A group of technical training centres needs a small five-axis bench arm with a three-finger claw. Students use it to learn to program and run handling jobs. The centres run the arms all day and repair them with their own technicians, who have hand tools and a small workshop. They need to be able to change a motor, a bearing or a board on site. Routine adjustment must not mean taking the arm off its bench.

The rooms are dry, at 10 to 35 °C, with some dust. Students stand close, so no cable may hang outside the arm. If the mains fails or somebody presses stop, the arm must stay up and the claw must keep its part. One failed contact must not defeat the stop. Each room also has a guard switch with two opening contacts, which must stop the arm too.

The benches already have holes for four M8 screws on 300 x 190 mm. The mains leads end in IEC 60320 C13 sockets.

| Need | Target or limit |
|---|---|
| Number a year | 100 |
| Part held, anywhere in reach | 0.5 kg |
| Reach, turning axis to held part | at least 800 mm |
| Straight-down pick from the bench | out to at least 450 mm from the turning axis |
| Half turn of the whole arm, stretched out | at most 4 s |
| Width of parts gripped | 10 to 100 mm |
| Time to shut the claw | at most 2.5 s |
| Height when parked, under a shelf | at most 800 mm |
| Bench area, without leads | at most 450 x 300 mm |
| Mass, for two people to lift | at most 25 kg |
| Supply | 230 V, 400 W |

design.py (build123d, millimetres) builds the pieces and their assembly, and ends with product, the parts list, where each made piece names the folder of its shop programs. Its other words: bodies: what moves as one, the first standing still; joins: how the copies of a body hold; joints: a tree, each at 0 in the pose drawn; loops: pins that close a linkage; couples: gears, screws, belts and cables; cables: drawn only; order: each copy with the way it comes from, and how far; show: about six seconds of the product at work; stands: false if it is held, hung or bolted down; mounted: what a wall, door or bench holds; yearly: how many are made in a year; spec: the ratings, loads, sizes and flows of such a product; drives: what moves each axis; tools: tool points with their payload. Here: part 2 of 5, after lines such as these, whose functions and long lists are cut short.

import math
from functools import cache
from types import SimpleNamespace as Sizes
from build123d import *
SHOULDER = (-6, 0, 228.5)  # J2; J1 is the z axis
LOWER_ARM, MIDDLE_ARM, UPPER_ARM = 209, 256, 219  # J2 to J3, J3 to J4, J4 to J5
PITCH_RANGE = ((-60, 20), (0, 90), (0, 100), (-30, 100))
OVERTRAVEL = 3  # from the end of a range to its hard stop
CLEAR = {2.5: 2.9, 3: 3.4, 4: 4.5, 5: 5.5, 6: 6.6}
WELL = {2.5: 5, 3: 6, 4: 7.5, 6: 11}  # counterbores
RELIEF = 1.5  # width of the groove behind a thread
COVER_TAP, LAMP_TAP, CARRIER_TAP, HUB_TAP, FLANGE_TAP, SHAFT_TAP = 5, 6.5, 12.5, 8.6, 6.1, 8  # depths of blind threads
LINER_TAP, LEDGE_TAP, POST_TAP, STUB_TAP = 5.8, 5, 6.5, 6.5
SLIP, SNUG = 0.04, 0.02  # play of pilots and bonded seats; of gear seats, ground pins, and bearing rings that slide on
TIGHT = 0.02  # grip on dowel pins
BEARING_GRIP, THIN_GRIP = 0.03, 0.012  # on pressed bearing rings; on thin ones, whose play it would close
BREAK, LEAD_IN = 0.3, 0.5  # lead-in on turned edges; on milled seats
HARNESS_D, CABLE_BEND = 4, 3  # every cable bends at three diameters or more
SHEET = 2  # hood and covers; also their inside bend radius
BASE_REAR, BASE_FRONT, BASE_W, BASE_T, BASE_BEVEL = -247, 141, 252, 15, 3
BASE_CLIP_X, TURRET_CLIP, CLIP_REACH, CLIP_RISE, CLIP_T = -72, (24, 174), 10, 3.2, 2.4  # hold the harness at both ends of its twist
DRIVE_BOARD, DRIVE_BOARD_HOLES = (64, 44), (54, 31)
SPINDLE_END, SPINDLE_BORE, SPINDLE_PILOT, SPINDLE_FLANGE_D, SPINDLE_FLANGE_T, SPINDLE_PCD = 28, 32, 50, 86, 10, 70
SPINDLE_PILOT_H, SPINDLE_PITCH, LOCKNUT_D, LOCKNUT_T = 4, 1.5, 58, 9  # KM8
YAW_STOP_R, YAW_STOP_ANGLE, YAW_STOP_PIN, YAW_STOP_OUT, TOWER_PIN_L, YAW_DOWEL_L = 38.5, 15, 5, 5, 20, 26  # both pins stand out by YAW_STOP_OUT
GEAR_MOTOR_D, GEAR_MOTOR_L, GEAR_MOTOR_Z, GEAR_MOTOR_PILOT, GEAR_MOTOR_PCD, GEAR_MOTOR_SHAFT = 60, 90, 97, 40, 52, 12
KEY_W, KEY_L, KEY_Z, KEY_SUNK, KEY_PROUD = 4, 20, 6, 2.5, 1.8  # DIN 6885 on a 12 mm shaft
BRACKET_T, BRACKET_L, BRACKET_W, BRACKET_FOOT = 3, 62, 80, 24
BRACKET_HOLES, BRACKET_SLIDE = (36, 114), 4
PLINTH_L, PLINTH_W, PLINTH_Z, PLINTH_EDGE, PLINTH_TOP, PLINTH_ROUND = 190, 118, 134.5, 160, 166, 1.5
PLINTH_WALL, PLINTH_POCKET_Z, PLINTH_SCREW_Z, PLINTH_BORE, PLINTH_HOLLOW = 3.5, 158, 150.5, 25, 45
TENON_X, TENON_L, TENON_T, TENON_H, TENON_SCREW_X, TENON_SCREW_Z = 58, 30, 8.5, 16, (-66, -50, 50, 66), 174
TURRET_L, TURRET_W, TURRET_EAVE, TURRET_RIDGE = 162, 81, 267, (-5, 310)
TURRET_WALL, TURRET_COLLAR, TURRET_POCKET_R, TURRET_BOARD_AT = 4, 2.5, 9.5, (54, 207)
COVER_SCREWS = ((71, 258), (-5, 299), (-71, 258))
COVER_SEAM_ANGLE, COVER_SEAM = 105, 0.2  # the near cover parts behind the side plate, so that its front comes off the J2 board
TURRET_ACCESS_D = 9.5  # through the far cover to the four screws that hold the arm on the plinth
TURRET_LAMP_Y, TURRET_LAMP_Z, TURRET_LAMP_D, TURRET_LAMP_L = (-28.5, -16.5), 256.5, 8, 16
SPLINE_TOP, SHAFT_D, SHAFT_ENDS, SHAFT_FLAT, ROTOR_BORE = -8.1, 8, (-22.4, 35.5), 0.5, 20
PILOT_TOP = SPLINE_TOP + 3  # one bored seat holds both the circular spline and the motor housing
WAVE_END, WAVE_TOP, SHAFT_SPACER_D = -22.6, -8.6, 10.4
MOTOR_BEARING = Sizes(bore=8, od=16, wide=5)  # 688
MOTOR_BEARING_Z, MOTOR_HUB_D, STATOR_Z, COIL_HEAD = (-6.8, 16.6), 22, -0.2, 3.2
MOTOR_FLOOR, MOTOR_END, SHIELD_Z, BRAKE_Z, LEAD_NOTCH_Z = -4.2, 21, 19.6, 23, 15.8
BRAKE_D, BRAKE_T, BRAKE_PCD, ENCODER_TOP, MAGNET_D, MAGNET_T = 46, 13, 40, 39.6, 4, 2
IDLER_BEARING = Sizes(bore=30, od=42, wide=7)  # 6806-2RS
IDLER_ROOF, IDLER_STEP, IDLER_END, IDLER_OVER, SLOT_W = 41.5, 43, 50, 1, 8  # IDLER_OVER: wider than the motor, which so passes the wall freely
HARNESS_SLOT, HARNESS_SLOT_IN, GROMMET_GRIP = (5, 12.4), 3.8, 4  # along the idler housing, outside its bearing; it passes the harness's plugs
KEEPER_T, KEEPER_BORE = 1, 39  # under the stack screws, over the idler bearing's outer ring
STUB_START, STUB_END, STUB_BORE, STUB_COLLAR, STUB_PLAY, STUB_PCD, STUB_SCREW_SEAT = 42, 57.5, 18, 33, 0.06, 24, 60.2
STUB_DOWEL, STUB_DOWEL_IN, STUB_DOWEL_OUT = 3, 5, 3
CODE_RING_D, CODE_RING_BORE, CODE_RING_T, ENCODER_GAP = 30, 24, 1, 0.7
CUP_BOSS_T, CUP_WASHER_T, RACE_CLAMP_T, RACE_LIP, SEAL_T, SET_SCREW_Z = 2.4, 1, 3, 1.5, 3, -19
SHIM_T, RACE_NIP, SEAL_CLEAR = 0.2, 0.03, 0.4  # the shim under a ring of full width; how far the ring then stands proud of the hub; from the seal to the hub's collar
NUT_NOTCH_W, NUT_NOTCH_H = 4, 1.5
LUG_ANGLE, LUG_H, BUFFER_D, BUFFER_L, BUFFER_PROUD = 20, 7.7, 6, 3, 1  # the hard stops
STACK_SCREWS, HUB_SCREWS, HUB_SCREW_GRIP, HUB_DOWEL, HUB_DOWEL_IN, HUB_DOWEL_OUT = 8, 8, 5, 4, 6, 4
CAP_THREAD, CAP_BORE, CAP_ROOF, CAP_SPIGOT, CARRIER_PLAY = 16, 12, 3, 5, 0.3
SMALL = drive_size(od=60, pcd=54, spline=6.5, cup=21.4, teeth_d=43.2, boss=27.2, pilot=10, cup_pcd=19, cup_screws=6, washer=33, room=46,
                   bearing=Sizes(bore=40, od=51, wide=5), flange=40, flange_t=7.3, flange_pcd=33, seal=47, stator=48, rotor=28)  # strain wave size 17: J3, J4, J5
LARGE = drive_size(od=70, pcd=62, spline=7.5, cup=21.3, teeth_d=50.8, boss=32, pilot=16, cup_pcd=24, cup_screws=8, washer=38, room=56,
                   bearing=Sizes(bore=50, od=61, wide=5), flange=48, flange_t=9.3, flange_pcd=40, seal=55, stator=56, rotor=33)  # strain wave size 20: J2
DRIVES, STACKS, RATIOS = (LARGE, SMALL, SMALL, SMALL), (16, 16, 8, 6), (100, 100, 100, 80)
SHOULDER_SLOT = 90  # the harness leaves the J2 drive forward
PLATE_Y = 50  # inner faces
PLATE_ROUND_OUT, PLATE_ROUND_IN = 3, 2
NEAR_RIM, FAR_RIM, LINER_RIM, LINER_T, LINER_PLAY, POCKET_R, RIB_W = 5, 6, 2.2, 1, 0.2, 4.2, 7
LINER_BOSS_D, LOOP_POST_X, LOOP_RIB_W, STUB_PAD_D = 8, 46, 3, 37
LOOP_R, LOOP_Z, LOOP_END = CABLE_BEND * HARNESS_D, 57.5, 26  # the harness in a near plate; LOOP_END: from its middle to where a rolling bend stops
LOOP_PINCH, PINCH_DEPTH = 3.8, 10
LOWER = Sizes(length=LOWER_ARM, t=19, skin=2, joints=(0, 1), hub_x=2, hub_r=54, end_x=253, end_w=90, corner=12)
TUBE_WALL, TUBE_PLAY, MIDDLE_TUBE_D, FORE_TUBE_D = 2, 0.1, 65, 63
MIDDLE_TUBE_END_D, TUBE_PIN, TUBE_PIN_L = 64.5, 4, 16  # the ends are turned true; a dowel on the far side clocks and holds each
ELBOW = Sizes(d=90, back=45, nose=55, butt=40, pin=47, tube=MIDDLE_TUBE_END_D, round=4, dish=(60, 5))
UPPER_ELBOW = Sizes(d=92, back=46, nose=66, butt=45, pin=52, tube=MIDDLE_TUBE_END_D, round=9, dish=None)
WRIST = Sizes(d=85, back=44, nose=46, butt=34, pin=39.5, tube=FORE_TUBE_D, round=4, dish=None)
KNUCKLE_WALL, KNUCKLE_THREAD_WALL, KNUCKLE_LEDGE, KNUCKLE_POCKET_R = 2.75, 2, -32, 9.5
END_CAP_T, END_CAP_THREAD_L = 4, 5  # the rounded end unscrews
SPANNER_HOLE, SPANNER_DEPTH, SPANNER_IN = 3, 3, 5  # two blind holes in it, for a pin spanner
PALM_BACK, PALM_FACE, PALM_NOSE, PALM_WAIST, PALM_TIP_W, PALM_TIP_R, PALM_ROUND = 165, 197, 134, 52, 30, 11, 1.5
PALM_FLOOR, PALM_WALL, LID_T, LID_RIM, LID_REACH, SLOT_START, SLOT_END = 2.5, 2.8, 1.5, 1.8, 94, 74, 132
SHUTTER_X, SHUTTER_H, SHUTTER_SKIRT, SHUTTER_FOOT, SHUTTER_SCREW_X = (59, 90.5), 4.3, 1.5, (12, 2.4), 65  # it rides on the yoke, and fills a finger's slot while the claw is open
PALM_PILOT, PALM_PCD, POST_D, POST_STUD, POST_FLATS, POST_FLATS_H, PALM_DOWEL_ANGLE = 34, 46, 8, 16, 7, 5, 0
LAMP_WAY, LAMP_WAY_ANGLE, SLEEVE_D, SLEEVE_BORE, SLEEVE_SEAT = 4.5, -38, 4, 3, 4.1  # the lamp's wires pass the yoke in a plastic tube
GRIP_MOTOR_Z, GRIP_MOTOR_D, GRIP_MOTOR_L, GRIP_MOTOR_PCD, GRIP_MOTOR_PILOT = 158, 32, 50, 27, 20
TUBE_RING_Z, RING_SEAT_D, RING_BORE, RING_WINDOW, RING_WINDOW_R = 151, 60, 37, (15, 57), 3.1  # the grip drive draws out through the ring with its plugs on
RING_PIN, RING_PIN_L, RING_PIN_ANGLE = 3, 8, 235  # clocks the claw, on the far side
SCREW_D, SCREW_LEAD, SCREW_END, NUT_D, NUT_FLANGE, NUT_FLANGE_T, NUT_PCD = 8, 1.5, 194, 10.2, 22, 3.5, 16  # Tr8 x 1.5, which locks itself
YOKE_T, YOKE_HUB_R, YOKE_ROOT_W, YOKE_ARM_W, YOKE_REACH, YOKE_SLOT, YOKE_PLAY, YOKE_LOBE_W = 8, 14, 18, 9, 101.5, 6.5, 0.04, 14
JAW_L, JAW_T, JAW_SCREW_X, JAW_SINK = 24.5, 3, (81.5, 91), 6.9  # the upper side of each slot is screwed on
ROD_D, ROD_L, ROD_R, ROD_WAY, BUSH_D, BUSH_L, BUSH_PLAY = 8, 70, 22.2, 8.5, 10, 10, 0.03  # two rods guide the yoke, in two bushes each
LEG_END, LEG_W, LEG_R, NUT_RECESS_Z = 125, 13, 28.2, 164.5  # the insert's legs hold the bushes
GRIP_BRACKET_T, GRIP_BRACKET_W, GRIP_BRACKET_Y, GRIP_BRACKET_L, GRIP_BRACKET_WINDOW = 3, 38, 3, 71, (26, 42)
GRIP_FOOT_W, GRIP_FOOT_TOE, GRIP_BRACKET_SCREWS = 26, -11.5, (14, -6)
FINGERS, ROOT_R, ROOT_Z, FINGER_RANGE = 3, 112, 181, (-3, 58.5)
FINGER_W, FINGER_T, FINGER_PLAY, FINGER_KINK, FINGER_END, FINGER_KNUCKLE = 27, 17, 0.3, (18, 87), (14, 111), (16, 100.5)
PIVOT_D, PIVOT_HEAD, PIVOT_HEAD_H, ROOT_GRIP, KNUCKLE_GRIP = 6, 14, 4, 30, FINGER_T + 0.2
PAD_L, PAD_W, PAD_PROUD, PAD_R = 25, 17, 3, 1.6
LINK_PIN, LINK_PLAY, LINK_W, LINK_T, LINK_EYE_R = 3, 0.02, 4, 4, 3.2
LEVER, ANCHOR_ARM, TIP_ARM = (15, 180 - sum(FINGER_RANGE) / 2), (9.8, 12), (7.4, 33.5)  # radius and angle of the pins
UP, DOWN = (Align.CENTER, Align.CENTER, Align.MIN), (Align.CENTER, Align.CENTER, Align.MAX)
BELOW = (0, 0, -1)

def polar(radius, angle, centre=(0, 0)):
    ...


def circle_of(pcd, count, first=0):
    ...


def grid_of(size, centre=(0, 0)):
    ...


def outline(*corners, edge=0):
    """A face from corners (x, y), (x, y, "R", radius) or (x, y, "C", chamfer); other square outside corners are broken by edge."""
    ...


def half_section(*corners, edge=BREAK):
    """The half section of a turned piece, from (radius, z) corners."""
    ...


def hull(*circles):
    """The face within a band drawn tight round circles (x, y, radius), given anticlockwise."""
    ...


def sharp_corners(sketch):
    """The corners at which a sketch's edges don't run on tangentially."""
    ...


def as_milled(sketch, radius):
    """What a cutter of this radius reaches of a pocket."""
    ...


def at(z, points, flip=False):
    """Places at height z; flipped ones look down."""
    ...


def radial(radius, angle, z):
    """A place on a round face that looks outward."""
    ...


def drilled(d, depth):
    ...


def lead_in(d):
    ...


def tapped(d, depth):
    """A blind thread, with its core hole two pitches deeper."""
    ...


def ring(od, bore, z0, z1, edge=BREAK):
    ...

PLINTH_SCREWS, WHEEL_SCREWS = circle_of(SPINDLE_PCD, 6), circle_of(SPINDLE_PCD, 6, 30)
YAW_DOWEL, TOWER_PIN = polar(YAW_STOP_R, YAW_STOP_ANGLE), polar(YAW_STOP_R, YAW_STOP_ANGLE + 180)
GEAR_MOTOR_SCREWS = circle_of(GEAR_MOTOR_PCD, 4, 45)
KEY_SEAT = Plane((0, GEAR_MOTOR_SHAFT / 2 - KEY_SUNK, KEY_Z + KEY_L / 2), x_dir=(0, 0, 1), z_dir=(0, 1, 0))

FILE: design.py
def make_gear_motor():
    r = GEAR_MOTOR_D / 2
    with BuildPart() as motor:
        revolve(half_section((0, -GEAR_MOTOR_L), (r, -GEAR_MOTOR_L, "C", 2), (r, -73), (r - 1, -73), (r - 1, -71), (r, -71), (r, -39), (r - 1, -39), (r - 1, -37), (r, -37), (r, 0), (GEAR_MOTOR_PILOT / 2, 0),
                             (GEAR_MOTOR_PILOT / 2, 2), (GEAR_MOTOR_SHAFT / 2 + 0.05, 2), (GEAR_MOTOR_SHAFT / 2 + 0.05, -20), (0, -20)), Axis.Z)
        with Locations(*GEAR_MOTOR_SCREWS):
            drilled(4, 9)
    return motor.part


def make_gear_motor_shaft():
    r = GEAR_MOTOR_SHAFT / 2
    with BuildPart() as shaft:
        revolve(half_section((0, -19.9), (r, -19.9), (r, 29), (0, 29)), Axis.Z)
        with BuildSketch(KEY_SEAT):
            SlotOverall(KEY_L, KEY_W)
        extrude(amount=KEY_W, mode=Mode.SUBTRACT)
    return shaft.part


def make_motor_bracket():
    t, inner, top = BRACKET_T, BRACKET_W / 2, GEAR_MOTOR_Z - BASE_T
    toe = inner + t + BRACKET_FOOT
    half = [(inner + t, top + t, "R", 2 * t), (inner + t, t, "R", t), (toe, t), (toe, 0), (inner, 0, "R", 2 * t), (inner, top, "R", t)]
    with BuildPart() as bracket:
        extrude(Plane.YZ * outline(*half, *[(-c[0], *c[1:]) for c in reversed(half)]), BRACKET_L / 2, both=True)
        for d, points in ((GEAR_MOTOR_PILOT + 0.2, [(0, 0)]), (CLEAR[4], GEAR_MOTOR_SCREWS)):
            with Locations(*at(top + t, points)):
                drilled(d, t)
        with BuildSketch():
            with Locations(*grid_of(BRACKET_HOLES)):
                SlotCenterToCenter(BRACKET_SLIDE, CLEAR[5])  # the belt is tightened here
        extrude(amount=t, mode=Mode.SUBTRACT)
    return bracket.part


# ================================================================ plinth and turret
TURRET_HALF = TURRET_W / 2 - SHEET
TURRET_WEB = (-LARGE.web_front, -LARGE.web_back)
TENON_Y = TURRET_WEB[1] + TENON_T / 2
SHOULDER_XZ = (SHOULDER[0], SHOULDER[2])
TURRET_SCREWS = [(x, TENON_SCREW_Z) for x in TENON_SCREW_X]
WEB_THREADS = ((3, grid_of(DRIVE_BOARD_HOLES[::-1], TURRET_BOARD_AT)), (4, [(TURRET_CLIP[0], TURRET_CLIP[1] + CLIP_REACH)]), (5, TURRET_SCREWS))


def across(y, points, side=-1):
    """Places (x, z) at y that look to the near (-1) or far (1) side."""
    return [Pos(x, y, z) * Rot(-90 * side, 0, 0) for x, z in points]


def tenons():
    with BuildSketch() as sketch:
        with Locations((-TENON_X, TENON_Y), (TENON_X, TENON_Y)):
            Rectangle(TENON_L, TENON_T)
    return sketch.sketch


def plinth_pocket():
    with BuildSketch() as pocket:
        RectangleRounded(PLINTH_L - 2 * PLINTH_WALL, PLINTH_W - 2 * PLINTH_WALL, 6)
        Circle(SPINDLE_FLANGE_D / 2, mode=Mode.SUBTRACT)
    return pocket.sketch


def make_plinth():
    with BuildPart() as plinth:
        with Locations((0, 0, PLINTH_Z)):
            Box(PLINTH_L, PLINTH_W, PLINTH_EDGE - PLINTH_Z, align=UP)
        with BuildSketch(Plane.XY.offset(PLINTH_EDGE)):
            Rectangle(PLINTH_L, PLINTH_W)
        with BuildSketch(Plane.XY.offset(PLINTH_TOP)):
            Rectangle(TURRET_L, TURRET_W)
        loft(ruled=True)
        with BuildSketch(Plane.XY.offset(PLINTH_Z)):
            RectangleRounded(PLINTH_L, PLINTH_W, PLINTH_ROUND)
        extrude(amount=PLINTH_TOP - PLINTH_Z, mode=Mode.INTERSECT)
        extrude(Plane.XY.offset(PLINTH_TOP) * tenons(), TENON_H)
        extrude(Plane.XY.offset(PLINTH_Z) * plinth_pocket(), PLINTH_POCKET_Z - PLINTH_Z, mode=Mode.SUBTRACT)
        with Locations(*at(PLINTH_Z, [(0, 0)], flip=True)):
            lead_in(SPINDLE_PILOT)
            for d, depth in ((SPINDLE_PILOT, SPINDLE_PILOT_H + 0.5), (PLINTH_HOLLOW, PLINTH_POCKET_Z - PLINTH_Z), (PLINTH_BORE, PLINTH_TOP - PLINTH_Z)):
                drilled(d, depth)
        for d, depth, points in ((CLEAR[6], 20, PLINTH_SCREWS), (YAW_STOP_PIN + 0.1, 6, [YAW_DOWEL])):
            with Locations(*at(PLINTH_Z, points, flip=True)):
                drilled(d, depth)
        with Locations(*at(PLINTH_TOP, PLINTH_SCREWS)):
            drilled(WELL[6], PLINTH_TOP - PLINTH_SCREW_Z)
        with Locations(*across(TURRET_WEB[1], TURRET_SCREWS)):
            drilled(CLEAR[5], TENON_T)
    return plinth.part


def turret_outline():
    x = TURRET_L / 2
    return outline((-x, PLINTH_TOP), (x, PLINTH_TOP), (x, TURRET_EAVE, "R", 1), (*TURRET_RIDGE, "R", 1), (-x, TURRET_EAVE, "R", 1))


def turret_pocket():
    """The room on each side of the web; it is open below, and passes inside the three cover screws."""
    x, r, crown = TURRET_L / 2 - TURRET_WALL, TURRET_POCKET_R, COVER_SCREWS[1][1] - 4.5
    low, high = TURRET_EAVE - 25, TURRET_EAVE + 6
    return outline((-x, PLINTH_TOP - 2 * r), (x, PLINTH_TOP - 2 * r), (x, low, "R", r), (x - 18, high, "R", r), (TURRET_RIDGE[0] + 22, crown, "R", r),
                   (TURRET_RIDGE[0] - 19, crown, "R", r), (18 - x, high, "R", r), (-x, low, "R", r))


def stack_holes(s):
    return circle_of(s.pcd, STACK_SCREWS, 180 / STACK_SCREWS)


def make_turret():
    with BuildPart() as turret:
        extrude(Plane.XZ * turret_outline(), TURRET_HALF, both=True)
        for y, side in zip(TURRET_WEB, (-1, 1)):
            extrude(Plane.XZ.offset(-y) * turret_pocket(), TURRET_W, dir=(0, side, 0), mode=Mode.SUBTRACT)
            with Locations(*across(side * TURRET_HALF, COVER_SCREWS, side)):
                tapped(4, COVER_TAP)
        with Locations(*across(TURRET_WEB[0], [SHOULDER_XZ])):
            Cylinder(LARGE.od / 2 + TURRET_COLLAR, TURRET_WEB[0] + PILOT_TOP, align=UP)
        with Locations(*across(0, [SHOULDER_XZ])):
            web_seats(LARGE)
        for d, points in WEB_THREADS:
            with Locations(*across(TURRET_WEB[0], points)):
                drilled(d, TURRET_WEB[1] - TURRET_WEB[0])
        with Locations(*[Pos(TURRET_L / 2, y, TURRET_LAMP_Z) * Rot(0, 90, 0) for y in TURRET_LAMP_Y]):
            drilled(6, LAMP_TAP)
            drilled(5, TURRET_LAMP_L)
    return turret.part


def web_seats(s):
    """Cuts the seats of a drive into its web, and its way through both walls."""
    with Locations((0, 0, PILOT_TOP)):
        drilled(s.od, PILOT_TOP - s.seat)
        lead_in(s.od)
    with Locations((0, 0, s.seat)):
        drilled(s.stator, PLATE_Y)
        with Locations(*stack_holes(s)):
            drilled(CLEAR[3], s.seat - s.carrier_seat)
    with Locations((0, 0, s.carrier_seat)):
        drilled(s.od, s.carrier_seat - s.web_back)
    with Locations((0, 0, s.web_back)):
        drilled(s.od + CARRIER_PLAY, PLATE_Y)
    with Locations((0, 0, PLATE_Y)):
        drilled(s.idler, PLATE_Y - PILOT_TOP)


def cover_sketch():
    with BuildSketch() as cover:
        add(turret_outline())
        with Locations(SHOULDER_XZ):
            Circle(LARGE.idler / 2 + 0.3, mode=Mode.SUBTRACT)
        with Locations(*COVER_SCREWS):
            Circle(CLEAR[4] / 2, mode=Mode.SUBTRACT)
    return cover.sketch


def make_turret_cover(rear=False):
    with BuildPart() as cover:
        with BuildSketch():
            add(cover_sketch())
            with Locations(Pos(*SHOULDER_XZ) * Rot(0, 0, COVER_SEAM_ANGLE + 180 * rear) * Pos(0, -COVER_SEAM / 2)):
                Rectangle(2 * TURRET_L, TURRET_L, align=(Align.CENTER, Align.MIN), mode=Mode.SUBTRACT)
        extrude(amount=SHEET)
    return cover.part


def make_turret_far_cover():
    with BuildPart() as cover:
        with BuildSketch():
            add(cover_sketch())
            with Locations(*TURRET_SCREWS):
                Circle(TURRET_ACCESS_D / 2, mode=Mode.SUBTRACT)
        extrude(amount=SHEET)
    return cover.part


# ================================================================ pitch drives
def cup_holes(s):
    return circle_of(s.cup_pcd, s.cup_screws, 180 / s.cup_screws)


def flange_holes(s):
    return circle_of(s.flange_pcd, HUB_SCREWS, 180 / HUB_SCREWS)


def hub_dowel_at(s):
    return s.flange_pcd / 2, 0


BRAKE_SCREWS, STUB_SCREWS = circle_of(BRAKE_PCD, 3, 60), circle_of(STUB_PCD, 4, 45)
STUB_DOWEL_AT, CODE_RING_Z = (STUB_PCD / 2, 0), STUB_START - CODE_RING_T


def carrier_section(s):
    r, race, room, nut, tip = (s.od - SNUG) / 2, (s.bearing.od + SNUG) / 2, s.room / 2, s.nut / 2, s.carrier_end - LUG_H
    return half_section((room, s.carrier_seat), (room, s.race_top), (race, s.race_top), (race, s.race_bottom + 0.3, "C", 0.45), (nut, s.race_bottom + 0.3), (nut, s.carrier_end),
                        (nut + 0.3, s.carrier_end - 0.3), (nut + 0.3, tip), (r, tip), (r, s.carrier_seat))


def lug_gaps(s):
    """What is milled from the carrier's rim, to leave its two stop lugs."""
    half, reach = LUG_ANGLE / 2, s.od
    with BuildSketch() as gaps:
        with PolarLocations(0, 2):
            add(outline((0, 0), polar(reach, half), polar(reach, 90), polar(reach, 180 - half)))
    return gaps.sketch


def make_carrier(s):
    with BuildPart() as carrier:
        revolve(carrier_section(s), Axis.Z)
        for gap in lug_gaps(s).faces():
            extrude(Plane.XY.offset(s.carrier_end) * gap, LUG_H, dir=BELOW, mode=Mode.SUBTRACT)
        with Locations(*at(s.carrier_seat, stack_holes(s))):
            tapped(3, CARRIER_TAP)
    return carrier.part


def make_bearing_nut(s):
    """Clamps the output bearing's outer ring to the carrier's shoulder, and holds the lip seal."""
    r, seal, lip = s.nut / 2, s.seal / 2, s.room / 2
    with BuildPart() as nut:
        revolve(half_section((lip, s.race_bottom), (lip, s.seal_top), (seal, s.seal_top), (seal, s.carrier_end), (r, s.carrier_end, "C", 0.7), (r, s.race_bottom, "C", 0.7)), Axis.Z)
        with Locations((0, 0, s.carrier_end)):
            Box(s.od, NUT_NOTCH_W, NUT_NOTCH_H, align=UP, mode=Mode.SUBTRACT)  # for a face spanner
    return nut.part


def make_output_hub(s):
    """The inner ring is 4.88 to 5 wide; it is measured, and a shim under it makes it stand 0.02 to 0.04 proud, so that the cup screws clamp it with about 3 kN."""
    seat, pilot, top, face = (s.bearing.bore - SNUG) / 2, (s.pilot - SNUG) / 2, s.cup_face + CUP_BOSS_T - 0.2, s.race_top - RACE_NIP
    shoulder = s.race_bottom - SHIM_T
    with BuildPart() as hub:
        revolve(half_section((0, s.flange_face), (s.flange / 2, s.flange_face), (s.flange / 2, s.flange_top), (seat + RACE_LIP, s.flange_top), (seat + RACE_LIP, shoulder),
                             (seat, shoulder), (seat, face), (pilot, face), (pilot, top), (0, top)), Axis.Z)
        with Locations(*at(s.race_top, cup_holes(s))):
            tapped(5, HUB_TAP)
        with Locations(*at(s.flange_face, flange_holes(s), flip=True)):
            tapped(4, FLANGE_TAP)  # blind, so that no grease passes the seal
        with Locations(*at(s.flange_face, [hub_dowel_at(s)], flip=True)):
            drilled(HUB_DOWEL - TIGHT, HUB_DOWEL_IN)
    return hub.part


def make_race_shim(s):
    return ring(s.bearing.bore + 2 * RACE_LIP, s.bearing.bore, s.race_bottom - SHIM_T, s.race_bottom, 0)


def cup_disc(s, d, t):
    with BuildPart() as disc:
        with BuildSketch():
            Circle(d / 2)
            Circle(s.pilot / 2 + 0.1, mode=Mode.SUBTRACT)
            with Locations(*cup_holes(s)):
                Circle(CLEAR[5] / 2, mode=Mode.SUBTRACT)
        extrude(amount=t)
    return disc.part


def make_cup_washer(s):
    return cup_disc(s, s.washer, CUP_WASHER_T)


def make_race_clamp(s):
    return cup_disc(s, s.bearing.bore + 2 * RACE_LIP, RACE_CLAMP_T)


def coil_room(s):
    with BuildSketch() as room:
        Circle((s.stator + SLIP) / 2 - 1)
        Circle(MOTOR_HUB_D / 2, mode=Mode.SUBTRACT)
    return room.sketch


def make_motor_housing(s):
    r, bore, seat, low = (s.od - SNUG) / 2, (s.stator + SLIP) / 2, MOTOR_BEARING.od / 2, MOTOR_BEARING_Z[0]
    relief, hub_top = s.teeth_d / 2 + 1, low + MOTOR_BEARING.wide
    with BuildPart() as housing:
        revolve(half_section((seat - 1.5, low - 1), (relief - 0.5, low - 1), (relief, SPLINE_TOP), (r, SPLINE_TOP), (r, MOTOR_END), (bore, MOTOR_END), (bore, STATOR_Z),
                             (bore - 1, STATOR_Z), (bore - 1, hub_top), (seat, hub_top), (seat, low), (seat - 1.5, low)), Axis.Z)
        extrude(Plane.XY.offset(MOTOR_FLOOR) * coil_room(s), hub_top - MOTOR_FLOOR, mode=Mode.SUBTRACT)
        with Locations(*at(MOTOR_END, stack_holes(s))):
            drilled(CLEAR[3], MOTOR_END - SPLINE_TOP)
        with Locations((-s.pcd / 2, 0, LEAD_NOTCH_Z)):
            Box(12, SLOT_W, MOTOR_END - LEAD_NOTCH_Z, align=UP, mode=Mode.SUBTRACT)
    return housing.part


def lead_notch(s):
    """The motor's leads lie back in this notch while the motor goes through the knuckle's wall."""
    with BuildSketch() as notch:
        with Locations((-s.stator / 2 - 0.3 - SLOT_W, 0)):
            RectangleRounded(2 * SLOT_W, SLOT_W, 1.7)
    return notch.sketch


def make_end_shield(s):
    r, pilot, seat, low = (s.od - SLIP) / 2, s.stator / 2, MOTOR_BEARING.od / 2, MOTOR_BEARING_Z[1]
    high, brake = low + MOTOR_BEARING.wide + 0.1, BRAKE_D / 2 + 0.05
    with BuildPart() as shield:
        revolve(half_section((seat, low), (MOTOR_HUB_D / 2, low), (MOTOR_HUB_D / 2, SHIELD_Z), (pilot, SHIELD_Z), (pilot, MOTOR_END), (r, MOTOR_END), (r, BRAKE_Z),
                             (pilot, BRAKE_Z), (pilot, BRAKE_Z + 1.2), (brake, BRAKE_Z + 1.2), (brake, BRAKE_Z), (seat - 1.5, BRAKE_Z), (seat - 1.5, high), (seat, high)), Axis.Z)
        for d, points in ((CLEAR[3], stack_holes(s)), (2.5, BRAKE_SCREWS)):
            with Locations(*at(BRAKE_Z, points)):
                drilled(d, BRAKE_Z - SHIELD_Z)
        extrude(Plane.XY.offset(MOTOR_END) * lead_notch(s), BRAKE_Z - MOTOR_END, mode=Mode.SUBTRACT)
    return shield.part


def harness_slot(play=0):
    with BuildSketch() as slot:
        SlotOverall(HARNESS_SLOT[1] - play, HARNESS_SLOT[0] - play, rotation=90)
    return slot.sketch


def window_top(s):
    """The side windows end within the knuckle's wall, or the turret's cover."""
    return TURRET_W / 2 if s is LARGE else IDLER_ROOF

def make_idler_housing(s):
    r, bore, seat = (s.idler - SLIP) / 2, (s.stator + SLIP) / 2, (IDLER_BEARING.od + SNUG) / 2
    with BuildPart() as housing:
        revolve(half_section((bore, BRAKE_Z), (r, BRAKE_Z, "C", 1), (r, IDLER_END), (seat, IDLER_END), (seat, IDLER_STEP), (seat - 2, IDLER_STEP), (seat - 2, IDLER_ROOF), (bore, IDLER_ROOF)), Axis.Z)
        with Locations(*at(IDLER_END, stack_holes(s))):
            drilled(CLEAR[3], IDLER_END - BRAKE_Z)
        extrude(Pos(s.slot_r, 0, BRAKE_Z) * harness_slot(), IDLER_END - BRAKE_Z, mode=Mode.SUBTRACT)
        for side, width in ((1, HARNESS_SLOT[1]), (-1, SLOT_W)):  # the harness; the leads of motor, brake and encoders
            with Locations((side * s.od / 2, 0, window_top(s))):
                Box(s.od / 2, width, window_top(s) - BRAKE_Z, align=DOWN, mode=Mode.SUBTRACT)
    return housing.part


def make_idler_keeper(s):
    """Shuts the idler bearing's outer ring in against the housing's shoulder. The harness passes through its notch."""
    with BuildPart() as keeper:
        with BuildSketch():
            Circle(s.idler / 2)
            Circle(KEEPER_BORE / 2, mode=Mode.SUBTRACT)
            with Locations(*stack_holes(s)):
                Circle(CLEAR[3] / 2, mode=Mode.SUBTRACT)
            with Locations((s.slot_r + HARNESS_SLOT[0] / 2, 0)):
                RectangleRounded(2 * HARNESS_SLOT[0] + 1, HARNESS_SLOT[1] + 1, HARNESS_SLOT[0] / 2, mode=Mode.SUBTRACT)
        extrude(amount=KEEPER_T)
    return keeper.part


def make_rotor_shaft():
    r, seat, (front, rear) = (SHAFT_D - SNUG) / 2, (ROTOR_BORE - SLIP) / 2, SHAFT_ENDS
    low, high = MOTOR_BEARING_Z[0] + MOTOR_BEARING.wide, MOTOR_BEARING_Z[1]
    with BuildPart() as shaft:
        revolve(half_section((0, front), (r, front), (r, low), (r + 1, low), (r + 1, STATOR_Z - 0.8), (seat + 1, STATOR_Z - 0.8), (seat + 1, STATOR_Z), (seat, STATOR_Z),
                             (seat, LEAD_NOTCH_Z), (r + 1, LEAD_NOTCH_Z), (r + 1, high), (r, high), (r, rear), (0, rear)), Axis.Z)
        with Locations((0, 0, rear)):
            drilled(MAGNET_D + 0.1, MAGNET_T - 0.5)
        with Locations(*at(front, [(0, 0)], flip=True)):
            tapped(4, SHAFT_TAP)  # the end screw clamps wave generator, spacer and bearing to the shoulder
        for z0, z1 in shaft_flats():
            with Locations((SHAFT_D / 2, 0, z0)):
                Box(2 * SHAFT_FLAT, SHAFT_D, z1 - z0, align=UP, mode=Mode.SUBTRACT)
    return shaft.part


def make_shaft_spacer():
    return ring(SHAFT_SPACER_D, SHAFT_D + SLIP, WAVE_TOP, MOTOR_BEARING_Z[0], 0)


def shaft_flats():
    """From and to: for the wave generator's set screw, and for the brake hub."""
    return (SHAFT_ENDS[0], SET_SCREW_Z + 3.5), (BRAKE_Z + 0.5, SHAFT_ENDS[1])


def make_idler_stub():
    """The inner ring lies between its collar and the near plate's boss, so that the plate can move neither in nor out. A spigot centres the code ring, and a dowel clocks the stub."""
    seat, pilot, bore, collar, spigot = (IDLER_BEARING.bore + THIN_GRIP) / 2, (IDLER_BEARING.bore - STUB_PLAY) / 2, STUB_BORE / 2, STUB_COLLAR / 2, (CODE_RING_BORE - SNUG) / 2
    with BuildPart() as stub:
        revolve(half_section((bore, CODE_RING_Z), (spigot, CODE_RING_Z), (spigot, STUB_START), (collar, STUB_START), (collar, IDLER_STEP), (seat, IDLER_STEP), (seat, IDLER_END - LEAD_IN),
                             (pilot, IDLER_END), (pilot, STUB_END, "C", LEAD_IN), (bore, STUB_END)), Axis.Z)
        with Locations(*at(STUB_END, STUB_SCREWS)):
            tapped(3, STUB_TAP)
        with Locations(*at(STUB_END, [STUB_DOWEL_AT])):
            drilled(STUB_DOWEL - TIGHT, STUB_DOWEL_IN)
    return stub.part


def make_window_grommet():
    """Slit; it grips the harness, and lines the slot where that bends away from the idler housing."""
    with BuildPart() as grommet:
        with BuildSketch():
            add(harness_slot(SLIP))
            Circle(HARNESS_D / 2, mode=Mode.SUBTRACT)
        extrude(amount=IDLER_END - IDLER_ROOF)
        extrude(Pos(0, 0, GROMMET_GRIP) * harness_slot(HARNESS_SLOT[0] - HARNESS_D), IDLER_END, mode=Mode.SUBTRACT)
    return grommet.part


def make_circular_spline(s):
    with BuildPart() as spline:
        add(ring(s.od - 0.02, s.teeth_d + 0.2, s.seat, SPLINE_TOP))
        with Locations(*at(SPLINE_TOP, circle_of(s.pcd, 2 * STACK_SCREWS))):
            drilled(3.5, s.spline)
    return spline.part


def make_flexspline(s):
    r, z, rim = s.teeth_d / 2, s.cup_face, WAVE_TOP
    with BuildPart() as cup:
        revolve(half_section((s.pilot / 2, z), (s.boss / 2, z), (s.boss / 2, z + 0.5), (r, z + 0.5, "R", 1.5), (r, rim), (r - 0.5, rim), (r - 0.5, z + 1, "R", 1),
                             (s.boss / 2, z + 1), (s.boss / 2, z + CUP_BOSS_T), (s.pilot / 2, z + CUP_BOSS_T), edge=0), Axis.Z)
        with Locations(*at(z + CUP_BOSS_T, cup_holes(s))):
            drilled(CLEAR[5], CUP_BOSS_T)
    return cup.part


def make_wave_generator(s):
    r, rim, hub = s.teeth_d / 2 - 0.55, WAVE_TOP, 9.4
    with BuildPart() as wave:
        revolve(half_section((SHAFT_D / 2, WAVE_END), (hub, WAVE_END), (hub, s.seat), (r, s.seat), (r, rim), (r - 1.5, rim), (r - 1.5, rim - 1), (r - 4, rim - 1),
                             (r - 4, rim), (SHAFT_D / 2, rim)), Axis.Z)
        with Locations(radial(hub, 0, SET_SCREW_Z)):
            drilled(3, hub)
    return wave.part


def make_stator(s, stack):
    with BuildPart() as stator:
        add(ring(s.stator, s.rotor + 0.8, STATOR_Z, STATOR_Z + stack))
        with Locations((0, 0, STATOR_Z + stack / 2)), PolarLocations((s.stator + s.rotor) / 4 - 0.2, 12):
            Box((s.stator - s.rotor) / 2 - 3.4, 6.5, stack + 2 * COIL_HEAD)
    return stator.part


def make_rotor(s, stack):
    return ring(s.rotor, ROTOR_BORE, STATOR_Z, STATOR_Z + stack)


def make_brake():
    r, z = BRAKE_D / 2, BRAKE_Z
    with BuildPart() as brake:
        revolve(half_section((7.5, z), (r, z), (r, z + BRAKE_T), (7.5, z + BRAKE_T), (7.5, z + 3.6), (17.5, z + 3.6), (17.5, z + 1.4), (7.5, z + 1.4)), Axis.Z)
        with Locations(*at(z + BRAKE_T, BRAKE_SCREWS)):
            drilled(CLEAR[2.5], BRAKE_T)
    return brake.part


def make_brake_disc():
    z = BRAKE_Z
    with BuildPart() as disc:
        revolve(half_section((0, z + 0.5), (7, z + 0.5), (7, z + 1.5), (17, z + 1.5), (17, z + 3.5), (7, z + 3.5), (7, z + 9), (0, z + 9)), Axis.Z)
        with BuildSketch(Plane.XY.offset(z)):
            Circle((SHAFT_D + SLIP) / 2)
            with Locations((SHAFT_D / 2 + SLIP / 2, 0)):
                Rectangle(2 * SHAFT_FLAT, SHAFT_D, mode=Mode.SUBTRACT)
        extrude(amount=BRAKE_T, mode=Mode.SUBTRACT)
    return disc.part


def make_read_head():
    """Reads the magnet on the motor shaft below it, and the code ring on the idler stub above."""
    z = BRAKE_Z + BRAKE_T
    with BuildPart() as head:
        with BuildSketch(Plane.XY.offset(z + 1)):
            Circle(BRAKE_D / 2)
            with Locations((BRAKE_D / 2, 0)):
                RectangleRounded(BRAKE_D - 7, 14, 3, mode=Mode.SUBTRACT)
        extrude(amount=1.2)
        with Locations(*at(z, BRAKE_SCREWS)):
            Cylinder(2.8, ENCODER_TOP - z, align=UP)
            Cylinder(CLEAR[2.5] / 2, ENCODER_TOP - z, align=UP, mode=Mode.SUBTRACT)
        with Locations(Rot(0, 0, 240) * Pos((CODE_RING_BORE + CODE_RING_D) / 4, 0, z + 2)):
            Box(4, 6, CODE_RING_Z - ENCODER_GAP - z - 2, align=UP)
    return head.part


# ================================================================ side plates
def plate_outline(p, inset=0):
    """x runs from the first joint to the second."""
    hub = (p.hub_x, 0, p.hub_r - inset)
    if p is LOWER:
        x, y = p.end_x - p.corner, p.end_w / 2 - p.corner
        return hull(hub, (x, -y, p.corner - inset), (x, y, p.corner - inset))
    span, a, b = p.end_x - p.hub_x, p.waist_r + p.hub_r, p.waist_r + p.end_r
    at_hub, at_end = (math.degrees(math.acos((u * u + span * span - v * v) / (2 * u * span))) for u, v in ((a, b), (b, a)))
    centre = polar(a, at_hub, hub)
    top = [polar(p.end_r - inset, 180 - at_end, (p.end_x, 0)), (centre[0], centre[1] - p.waist_r - inset), polar(hub[2], at_hub, hub)]
    low = [(x, -y) for x, y in reversed(top)]
    arcs = (top, (top[2], (p.hub_x - hub[2], 0), low[0]), low, (low[2], (p.end_x + p.end_r - inset, 0), top[0]))
    return Face(Wire([Edge.make_three_point_arc(*points) for points in arcs]))


def pivots(p):
    """x, joint number and drive size at both ends of a plate."""
    return [(x, j, DRIVES[j]) for x, j in zip((0, p.length), p.joints)]


def liner_screws(p):
    """On the two posts that the harness turns round, and on the rib across the plate's middle."""
    return [(LOOP_POST_X, -LOOP_R), (p.length - LOOP_POST_X, -LOOP_R), (p.length / 2, -LOOP_R), (p.length / 2, LOOP_R)]


def pinch_gap(p):
    """This notch in the rib grips the harness between its two loops."""
    with BuildSketch() as gap:
        with Locations((p.length / 2, -2 * LOOP_R)):
            SlotCenterToCenter(2 * LINER_BOSS_D, LOOP_PINCH)
    return gap.sketch


def slot_angle(j, pitch):
    """Where a drive's x axis points on its far plate when the joint stands at this pitch."""
    return (SHOULDER_SLOT - pitch, pitch, 180 - pitch, pitch)[j]


def stop_faces(j):
    """The four rib faces between which a joint's two lugs run: their angle, and the side on which the rib lies."""
    low, high = sorted(slot_angle(j, pitch) for pitch in PITCH_RANGE[j])
    room = OVERTRAVEL + LUG_ANGLE / 2
    return [(angle + lug, side) for lug in (0, 180) for angle, side in ((low - room, -1), (high + room, 1))]


def buffers(p):
    """A peg in each rib is squeezed before the lug lands on metal."""
    return [(x, s, polar(side * (BUFFER_D / 2 - BUFFER_PROUD), angle + 90, polar(s.lug_r, angle, (x, 0)))) for x, j, s in pivots(p) for angle, side in stop_faces(j)]


def hub_boss_r(s):
    return s.flange / 2 + 3


def plate_pocket(p, near):
    with BuildSketch() as pocket:
        add(plate_outline(p, NEAR_RIM if near else FAR_RIM))
        if near:
            with Locations(*liner_screws(p)):
                Circle(LINER_BOSS_D / 2, mode=Mode.SUBTRACT)
            with Locations((p.length / 2, 0)):
                Rectangle(LOOP_RIB_W, 2 * p.hub_r, mode=Mode.SUBTRACT)
        for x, j, s in pivots(p):
            with Locations((x, 0)):
                Circle(STUB_PAD_D / 2 if near else hub_boss_r(s), mode=Mode.SUBTRACT)
                for angle, side in () if near else stop_faces(j):
                    with Locations(Rot(0, 0, angle) * Pos(0, side * RIB_W / 2)):
                        Rectangle(p.hub_r + 4, RIB_W, align=(Align.MIN, Align.CENTER), mode=Mode.SUBTRACT)
    return as_milled(pocket.sketch, POCKET_R)


def liner_rebate(p, near):
    """On a near plate it leaves two bosses standing, which bear on the idler bearings' inner rings."""
    with BuildSketch() as rebate:
        add(plate_outline(p, LINER_RIM))
        if near:
            with Locations((0, 0), (p.length, 0)):
                Circle(STUB_COLLAR / 2, mode=Mode.SUBTRACT)
    return rebate.sketch


def stub_dowels(p):
    return [STUB_DOWEL_AT, (p.length - STUB_DOWEL_AT[0], 0)]


def make_side_plate(p, near):
    """z runs outward from the inner face. The far plate is bolted to the drives; the near one rides on their idler stubs and holds the harness."""
    with BuildPart() as plate:
        extrude(plate_outline(p), p.t, dir=(0, 0, 1))
        fillet(plate.edges().group_by(Axis.Z)[-1], PLATE_ROUND_OUT)
        fillet(plate.edges().group_by(Axis.Z)[0], PLATE_ROUND_IN)
        extrude(liner_rebate(p, near), LINER_T, dir=(0, 0, 1), mode=Mode.SUBTRACT)
        extrude(plate_pocket(p, near), p.t - p.skin, dir=(0, 0, 1), mode=Mode.SUBTRACT)
        for x, j, s in pivots(p):
            if s is LARGE and not near:
                with Locations((x, 0, carrier_relief(s))):
                    drilled(s.od + 2, p.t)
            seat, mouth, floor = plate_seat(s, near)
            with Locations(*at(mouth, [(x, 0)], flip=True)):
                drilled(seat, floor - mouth)
                lead_in(seat)
            size, holes, head = plate_screws(s, near)
            with Locations((x, 0, p.t)):
                drilled(CAP_THREAD, p.t)
                with Locations(*holes):
                    drilled(CLEAR[size], p.t)
                    drilled(WELL[size], p.t + PLATE_Y - head)
            if not near:
                with Locations(Pos(x, 0, floor) * Rot(180, 0, 0) * Pos(*hub_dowel_at(s))):
                    drilled(HUB_DOWEL + SNUG, HUB_DOWEL_OUT + 0.3)
        if near:
            extrude(pinch_gap(p), PINCH_DEPTH, mode=Mode.SUBTRACT)
            with Locations(*at(LINER_T, liner_screws(p), flip=True)):
                tapped(2.5, LINER_TAP)
            with Locations(*at(p.t, stub_dowels(p))):
                drilled(STUB_DOWEL + SNUG, p.t)
        else:
            for x, s, peg in buffers(p):
                with Locations(*at(0, [peg], flip=True)):
                    drilled(BUFFER_D + 0.1, carrier_relief(s) + BUFFER_L)
    return plate.part


def plate_seat(s, near):
    """The seat of an idler stub or an output hub: its diameter, its mouth and its floor."""
    if near:
        return IDLER_BEARING.bore, IDLER_END - PLATE_Y, STUB_END - PLATE_Y
    return s.flange + SLIP, carrier_relief(s), -s.flange_face - PLATE_Y


def plate_screws(s, near):
    """The screws into that stub or hub: their size, their places, and how far their heads lie from the arm's middle."""
    return (3, STUB_SCREWS, STUB_SCREW_SEAT) if near else (4, flange_holes(s), -s.screw_seat)


def carrier_relief(s):
    return round(-s.carrier_end - PLATE_Y + 0.7, 2)


def make_liner(p, near):
    with BuildPart() as liner:
        with BuildSketch():
            add(plate_outline(p, LINER_RIM + LINER_PLAY))
            for x, j, s in pivots(p):
                with Locations((x, 0)):
                    Circle(s.od / 2 + 1, mode=Mode.SUBTRACT)
            if near:
                with Locations(*liner_screws(p)):
                    Circle(CLEAR[2.5] / 2, mode=Mode.SUBTRACT)
        extrude(amount=LINER_T)
    return liner.part


def make_pivot_cap(c):
    """Sits on the plate at z = 0. It only covers the screws there, and is run into the plate by hand."""
    r, brim, length = CAP_THREAD / 2, c.h / 2, CAP_SPIGOT
    with BuildPart() as cap:
        revolve(half_section((CAP_BORE / 2, -length), (r, -length, "C", 0.7), (r, -RELIEF), (r - 0.8, -RELIEF), (r - 0.8, 0), (c.brim / 2, 0), (c.brim / 2, brim, "R", 0.7 * brim),
                             (c.crown / 2, brim, "R", 0.5), (c.crown / 2, c.h, "R", 0.35 * brim), (0, c.h), (0, c.h - CAP_ROOF), (CAP_BORE / 2, c.h - CAP_ROOF)), Axis.Z)
    return cap.part


# ================================================================ knuckles and tubes
DRIVE_IN_KNUCKLE = Plane((0, 0, 0), x_dir=(0, 0, 1), z_dir=(0, -1, 0)).location
KNUCKLE_BOARD_SCREWS = grid_of(DRIVE_BOARD_HOLES)[:2]


def knuckle_thread(k):
    return k.d - 2 * KNUCKLE_THREAD_WALL


def knuckle_section(k):
    r, start, thread, socket = k.d / 2, END_CAP_T - k.back, knuckle_thread(k) / 2, (k.tube + TUBE_PLAY) / 2
    return half_section((0, KNUCKLE_LEDGE), (thread, KNUCKLE_LEDGE), (thread, start), (r, start), (r, k.nose, "R", k.round), (socket, k.nose, "C", 0.5), (socket, k.butt), (0, k.butt))


def knuckle_pockets(k):
    """The rooms on both sides of the web."""
    with BuildSketch() as pockets:
        Circle(k.d / 2 - KNUCKLE_WALL)
        with Locations((0, -(PILOT_TOP + SMALL.web_back) / 2)):
            Rectangle(k.d, PILOT_TOP - SMALL.web_back, mode=Mode.SUBTRACT)
    return Sketch([f.fillet_2d(KNUCKLE_POCKET_R, sharp_corners(f)) for f in pockets.faces()])


def make_knuckle(k):
    with BuildPart() as knuckle:
        revolve(knuckle_section(k), Axis.Z)
        extrude(Plane.XY.offset(KNUCKLE_LEDGE) * knuckle_pockets(k), k.butt + 1 - KNUCKLE_LEDGE, dir=(0, 0, 1), mode=Mode.SUBTRACT)
        with Locations(DRIVE_IN_KNUCKLE):
            web_seats(SMALL)
        with Locations(*at(KNUCKLE_LEDGE, KNUCKLE_BOARD_SCREWS, flip=True)):
            tapped(3, LEDGE_TAP)
        with Locations(radial(k.d / 2, 90, k.pin)):
            drilled(TUBE_PIN - TIGHT, TUBE_PIN_L + 1)
    return knuckle.part


def spanner_holes(k):
    return circle_of(k.d - 2 * SPANNER_IN - SPANNER_HOLE, 2)


def make_end_cap(k):
    """The knuckle's rounded end; its face is on z = 0."""
    r, thread, end = k.d / 2, knuckle_thread(k) / 2, END_CAP_T + END_CAP_THREAD_L
    rim = thread - 2.5
    if k.dish:
        dish, deep = k.dish[0] / 2, k.dish[1]
        middle = [(rim, deep + 1.5), (0, deep + 1.5), (0, deep), (dish - 2, deep, "R", 1), (dish, 0, "R", 1.5)]
    else:
        middle = [(rim, END_CAP_T), (rim - 5, END_CAP_T), (rim - 5, SHEET), (0, SHEET), (0, 0)]
    with BuildPart() as cap:
        revolve(half_section((r, 0, "R", END_CAP_T - 0.5), (r, END_CAP_T), (thread - 0.8, END_CAP_T), (thread - 0.8, END_CAP_T + RELIEF), (thread, END_CAP_T + RELIEF), (thread, end, "C", 0.7),
                             (rim, end), *middle), Axis.Z)
        with Locations(*at(0, spanner_holes(k), flip=True)):
            drilled(SPANNER_HOLE, SPANNER_DEPTH)
    return cap.part


MIDDLE_TUBE_PINS = (ELBOW.pin, MIDDLE_ARM - UPPER_ELBOW.pin)


def make_middle_tube():
    """Both dowel holes are reamed in one line, so that J3 and J4 come out parallel."""
    r, end, bore = MIDDLE_TUBE_D / 2, MIDDLE_TUBE_END_D / 2, MIDDLE_TUBE_D / 2 - TUBE_WALL
    low, high, foot, top = ELBOW.nose, MIDDLE_ARM - UPPER_ELBOW.nose, ELBOW.butt, MIDDLE_ARM - UPPER_ELBOW.butt
    with BuildPart() as tube:
        revolve(half_section((bore, foot), (end, foot), (end, low), (r, low + 0.5), (r, high - 0.5), (end, high), (end, top), (bore, top)), Axis.Z)
        with Locations(*[radial(r, 90, z) for z in MIDDLE_TUBE_PINS]):
            drilled(TUBE_PIN + SNUG, 2 * TUBE_WALL)
    return tube.part


def make_fore_tube():
    r, bore, seat, top = FORE_TUBE_D / 2, FORE_TUBE_D / 2 - TUBE_WALL, RING_SEAT_D / 2, PALM_BACK - 1
    with BuildPart() as tube:
        revolve(half_section((bore, WRIST.butt), (r, WRIST.butt), (r, top), (seat, top), (seat, TUBE_RING_Z), (bore, TUBE_RING_Z)), Axis.Z)
        with Locations(radial(r, 90, WRIST.pin)):
            drilled(TUBE_PIN + SNUG, 2 * TUBE_WALL)
        with Locations(radial(r, RING_PIN_ANGLE + 180, RING_PIN_Z)):
            drilled(RING_PIN + SNUG, 2 * TUBE_WALL)
    return tube.part


# ================================================================ palm and grip drive
ARMS = [360 * k / FINGERS for k in range(FINGERS)]
POSTS, RODS = circle_of(PALM_PCD, FINGERS, 180 / FINGERS), circle_of(2 * ROD_R, 2, 90)
JAW_SCREWS, SHUTTER_SCREWS = [polar(x, arm) for arm in ARMS for x in JAW_SCREW_X], [polar(SHUTTER_SCREW_X, arm) for arm in ARMS]
RING_PIN_Z, SLOT_HALF = (TUBE_RING_Z + GRIP_MOTOR_Z) / 2, (LINK_PIN + YOKE_PLAY) / 2
GRIP_MOTOR_SCREWS, NUT_SCREWS = circle_of(GRIP_MOTOR_PCD, 4, 45), circle_of(NUT_PCD, FINGERS, 180 / FINGERS)
LAMP_WAY_AT, PALM_DOWEL = polar(PALM_PCD / 2, LAMP_WAY_ANGLE), polar(PALM_PCD / 2, PALM_DOWEL_ANGLE)
FLOOR_Z, LID_Z = PALM_BACK + PALM_FLOOR, PALM_FACE - LID_T
LEVER_PIN, ANCHOR_PIN, TIP_PIN = polar(*LEVER), polar(*ANCHOR_ARM), polar(*TIP_ARM, FINGER_KNUCKLE)
YOKE_Z = ROOT_Z + LEVER_PIN[1]
ROOTS = [Rot(0, 0, a) * Plane((ROOT_R, 0, ROOT_Z), x_dir=(1, 0, 0), z_dir=(0, -1, 0)).location for a in ARMS]
GRIP_MOTOR_BACK, INSERT_R = GRIP_MOTOR_Z - GRIP_MOTOR_L, (RING_SEAT_D - TUBE_PLAY) / 2
GRIP_BRACKET_HOLES = [(side * GRIP_BRACKET_SCREWS[0] / 2, GRIP_BRACKET_SCREWS[1]) for side in (-1, 1)]
GRIP_BOARD_Z = GRIP_BRACKET_L - DRIVE_BOARD[0] / 2
GRIP_BOARD_SCREWS = grid_of(DRIVE_BOARD_HOLES[::-1], (0, -GRIP_BOARD_Z))


def palm_outline(inset=0):
    """Three blunt noses, joined by hollow arcs."""
    corner, tip = (PALM_NOSE, PALM_TIP_W / 2), 180 / FINGERS
    along, aside = polar(math.hypot(*corner), tip - math.degrees(math.atan2(corner[1], corner[0])))
    radius = (aside ** 2 + (along - PALM_WAIST) ** 2) / (2 * (along - PALM_WAIST))
    with BuildSketch() as sketch:
        RegularPolygon(PALM_NOSE - inset, FINGERS, major_radius=False, rotation=tip)
        with PolarLocations(PALM_WAIST + radius, FINGERS, tip):
            Circle(radius + inset, mode=Mode.SUBTRACT)
    face = min(sketch.faces(), key=lambda f: f.center().length)
    return face.fillet_2d(PALM_TIP_R - inset, sharp_corners(face))


def palm_room(inset, reach, radius):
    """The middle of the palm so far inside its outline, out to reach along each arm."""
    with BuildSketch() as room:
        add(palm_outline(inset))
        RegularPolygon(reach, FINGERS, major_radius=False, rotation=180 / FINGERS, mode=Mode.INTERSECT)
    return room.face().fillet_2d(radius, sharp_corners(room.face()))


def palm_cavity():
    with BuildSketch() as cavity:
        add(palm_room(PALM_WALL, LID_REACH - 1, POCKET_R))
        with PolarLocations(SLOT_END / 2, FINGERS):
            RectangleRounded(SLOT_END, FINGER_T + 2 * FINGER_PLAY, POCKET_R)  # the fingers swing inward in these slots
    return cavity.face()


def pad_sketch(play=0):
    with BuildSketch() as pad:
        RectangleRounded(PAD_L + play, PAD_W + play, PAD_R + play / 2)
    return pad.sketch


def make_palm():
    with BuildPart() as palm:
        extrude(Plane.XY.offset(PALM_BACK) * palm_outline(), PALM_FACE - PALM_BACK, dir=(0, 0, 1))
        fillet(palm.edges().group_by(Axis.Z)[0] + palm.edges().group_by(Axis.Z)[-1], PALM_ROUND)
        extrude(Plane.XY.offset(FLOOR_Z) * palm_cavity(), PALM_FACE - FLOOR_Z, dir=(0, 0, 1), mode=Mode.SUBTRACT)
        extrude(Plane.XY.offset(LID_Z) * palm_room(LID_RIM, LID_REACH, POCKET_R), LID_T, dir=(0, 0, 1), mode=Mode.SUBTRACT)
        with BuildSketch(Plane.XY.offset(PALM_BACK)):
            with PolarLocations(ROOT_R, FINGERS):
                add(pad_sketch(SLIP))
        extrude(amount=PALM_FLOOR, mode=Mode.SUBTRACT)
        for d, points in ((PALM_PILOT, [(0, 0)]), (CLEAR[4], POSTS), (ROD_WAY, RODS), (LAMP_WAY, [LAMP_WAY_AT]), (3.1, [PALM_DOWEL])):
            with Locations(*at(FLOOR_Z, points)):
                drilled(d, PALM_FLOOR)
        with Locations(*at(PALM_BACK, [(0, 0)], flip=True)):
            lead_in(PALM_PILOT)
        with Locations(*[root * Rot(flip, 0, 0) * Pos(0, 0, ROOT_GRIP / 2) for root in ROOTS for flip in (0, 180)]):
            Cylinder(PIVOT_HEAD / 2 + 0.25, 5, align=UP, mode=Mode.SUBTRACT)
            drilled(PIVOT_D + SNUG, ROOT_GRIP / 2)
    return palm.part


def lamp_holes(screws, wires):
    with Locations(*POSTS):
        Circle(screws / 2, mode=Mode.SUBTRACT)
    with Locations(LAMP_WAY_AT):
        Circle(wires / 2, mode=Mode.SUBTRACT)


def make_palm_lid():
    with BuildPart() as lid:
        with BuildSketch():
            add(palm_room(LID_RIM + 0.1, LID_REACH - 0.1, POCKET_R))
            with PolarLocations(SLOT_START + FINGER_W, FINGERS):
                RectangleRounded(2 * FINGER_W, FINGER_T + 2 * FINGER_PLAY, 1, mode=Mode.SUBTRACT)
            lamp_holes(CLEAR[3], LAMP_WAY)
        extrude(amount=LID_T)
    return lid.part


def make_slot_shutter():
    """Its foot lies on a yoke arm at z = 0, and its skirts straddle the jaw. It sinks with the yoke as the finger swings in over it, and touches neither finger nor lid."""
    (heel, toe), (foot_w, foot_t), start = SHUTTER_X, SHUTTER_FOOT, SLOT_START + 0.5
    with BuildPart() as shutter:
        with BuildSketch(Plane.XY.offset(-SHUTTER_SKIRT)):
            with Locations(((start + toe) / 2, 0)):
                RectangleRounded(toe - start, FINGER_T - FINGER_PLAY, 1)
        extrude(amount=SHUTTER_SKIRT + SHUTTER_H)
        with Locations((toe, 0, SLOT_HALF + JAW_T - YOKE_T / 2 + FINGER_PLAY)):
            Box(2 * (toe - heel), YOKE_ARM_W + 1, YOKE_T, align=DOWN, mode=Mode.SUBTRACT)
        with BuildSketch():
            with Locations(((heel + start + 1) / 2, 0)):
                RectangleRounded(start + 1 - heel, foot_w, 1)
        extrude(amount=foot_t)
        with Locations((SHUTTER_SCREW_X, 0, foot_t)):
            CounterSinkHole(CLEAR[3] / 2, JAW_SINK / 2, counter_sink_angle=90)
    return shutter.part


def ring_window():
    with BuildSketch() as window:
        Circle(RING_BORE / 2)
        RectangleRounded(*RING_WINDOW, RING_WINDOW_R)
        SlotCenterPoint(polar(PALM_PCD / 4, LAMP_WAY_ANGLE), LAMP_WAY_AT, 2 * RING_WINDOW_R)
    return window.sketch


def tube_ring_section():
    return half_section((0, TUBE_RING_Z), (INSERT_R, TUBE_RING_Z, "C", 0.5), (INSERT_R, GRIP_MOTOR_Z), (0, GRIP_MOTOR_Z))


def make_tube_ring():
    """Bonded against the shoulder in the tube, and pinned; the three posts hold the whole claw to it."""
    with BuildPart() as part:
        revolve(tube_ring_section(), Axis.Z)
        extrude(Plane.XY.offset(TUBE_RING_Z) * ring_window(), GRIP_MOTOR_Z - TUBE_RING_Z, mode=Mode.SUBTRACT)
        for d, points in ((4, POSTS), (3.1, [PALM_DOWEL])):
            with Locations(*at(GRIP_MOTOR_Z, points)):
                drilled(d, GRIP_MOTOR_Z - TUBE_RING_Z)
        with Locations(radial(FORE_TUBE_D / 2, RING_PIN_ANGLE, RING_PIN_Z)):
            drilled(RING_PIN - TIGHT, RING_PIN_L + 0.5)
    return part.part


def insert_section():
    r, pilot, hole, recess, motor = INSERT_R, (PALM_PILOT - SLIP) / 2, (GRIP_MOTOR_PILOT + SLIP) / 2, NUT_FLANGE / 2 + 1, GRIP_MOTOR_D / 2 + 0.2
    return half_section((motor, LEG_END), (LEG_R, LEG_END, "C", 1), (LEG_R, GRIP_MOTOR_Z), (r, GRIP_MOTOR_Z, "C", 0.5), (r, PALM_BACK - 1), (FORE_TUBE_D / 2, PALM_BACK - 1),
                        (FORE_TUBE_D / 2, PALM_BACK), (pilot, PALM_BACK), (pilot, PALM_BACK + 2), (recess, PALM_BACK + 2), (recess, NUT_RECESS_Z), (hole, NUT_RECESS_Z),
                        (hole, GRIP_MOTOR_Z), (motor, GRIP_MOTOR_Z))


def make_tube_insert():
    """The bushes are bonded in with the rods through them, so that they line up."""
    with BuildPart() as insert:
        revolve(insert_section(), Axis.Z)
        with Locations((0, 0, GRIP_MOTOR_Z)), PolarLocations(LEG_W / 2 + LEG_R, 2):
            Box(2 * LEG_R, FORE_TUBE_D, GRIP_MOTOR_Z - LEG_END, align=DOWN, mode=Mode.SUBTRACT)
        for d, points in ((BUSH_D + SLIP / 2, RODS), (CLEAR[4], POSTS), (SLEEVE_SEAT, [LAMP_WAY_AT]), (3 - TIGHT, [PALM_DOWEL])):
            with Locations(*at(PALM_BACK, points)):
                drilled(d, PALM_BACK - LEG_END)
        with Locations(*at(PALM_BACK + 2, GRIP_MOTOR_SCREWS)):
            drilled(CLEAR[2.5], 9)
            drilled(WELL[2.5], 4)
    return insert.part


def make_palm_post():
    """Its stud holds palm and insert to the tube ring; lid and lamp are screwed to its top."""
    length = LID_Z - FLOOR_Z
    with BuildPart() as post:
        revolve(half_section((0, -POST_STUD), (2, -POST_STUD, "C", 0.5), (2, -RELIEF), (1.5, -RELIEF), (1.5, 0), (POST_D / 2, 0), (POST_D / 2, length), (0, length), edge=0.2), Axis.Z)
        with Locations((0, 0, length)):
            tapped(3, POST_TAP)
            with PolarLocations((POST_FLATS + POST_D) / 2, 2, 90):
                Box(POST_D, POST_D, POST_FLATS_H, align=DOWN, mode=Mode.SUBTRACT)  # for a spanner
    return post.part

def yoke_outline():
    wide, slim = YOKE_ROOT_W / 2, YOKE_ARM_W / 2
    half = [(0, wide), (2 * YOKE_ROOT_W, wide), (YOKE_REACH - JAW_L, slim), (YOKE_REACH, slim)]
    with BuildSketch() as sketch:
        Circle(YOKE_HUB_R)
        SlotCenterToCenter(2 * ROD_R, YOKE_LOBE_W, rotation=90)
        with PolarLocations(0, FINGERS):
            add(outline(*half, *[(x, -y) for x, y in reversed(half)]))
        fillet([v for v in sharp_corners(sketch.sketch) if Vector(v).length < 2 * YOKE_ROOT_W - 1], 1.5)
    return sketch.face()


def make_yoke():
    """A finger that lands alone takes 300 N of the drive's 500: the arm then bears 145 MPa, and the two rods 300."""
    with BuildPart() as yoke:
        extrude(yoke_outline(), YOKE_T / 2, both=True)
        for length, level in ((JAW_L, SLOT_HALF), (YOKE_SLOT, -SLOT_HALF)):  # the jaw's seat; the lever pin's slot
            with Locations((0, 0, level)), PolarLocations(YOKE_REACH, FINGERS):
                Box(2 * length, 2 * YOKE_ARM_W, YOKE_T, align=UP, mode=Mode.SUBTRACT)
        for d, points in ((NUT_D + 0.1, [(0, 0)]), (ROD_D - TIGHT, RODS), (CLEAR[3], NUT_SCREWS), (3, JAW_SCREWS + SHUTTER_SCREWS)):
            with Locations(*at(YOKE_T / 2, points)):
                drilled(d, YOKE_T)
    return yoke.part


def jaw_outline():
    return outline(*grid_of((JAW_L - 0.3, YOKE_ARM_W), (YOKE_REACH - (JAW_L - 0.3) / 2, 0)))


def make_yoke_jaw():
    """Goes on after its finger, and so shuts the lever pin in. Hardened to 45 HRC: a finger that lands alone bends it with 465 MPa, against a yield of 1300."""
    with BuildPart() as jaw:
        extrude(jaw_outline(), JAW_T)
        with Locations(*at(JAW_T, JAW_SCREWS[:2])):
            CounterSinkHole(CLEAR[3] / 2, JAW_SINK / 2, counter_sink_angle=90)
    return jaw.part


def make_grip_motor():
    r, bore = GRIP_MOTOR_D / 2, SCREW_D / 2 + 0.05
    with BuildPart() as motor:
        revolve(half_section((0, -GRIP_MOTOR_L), (r, -GRIP_MOTOR_L), (r, 0), (GRIP_MOTOR_PILOT / 2, 0), (GRIP_MOTOR_PILOT / 2, 2), (bore, 2), (bore, -5),
                             (9.05, -5), (9.05, -15), (0, -15)), Axis.Z)
        with Locations(*GRIP_MOTOR_SCREWS):
            drilled(2.5, 6)
        with Locations(*at(-GRIP_MOTOR_L, GRIP_BRACKET_HOLES, flip=True)):
            drilled(3, 6)
    return motor.part


def make_lead_screw():
    with BuildPart() as screw:
        revolve(half_section((0, -14.95), (9, -14.95), (9, -5.05), (SCREW_D / 2, -5.05), (SCREW_D / 2, SCREW_END - GRIP_MOTOR_Z, "C", 1), (0, SCREW_END - GRIP_MOTOR_Z)), Axis.Z)
    return screw.part
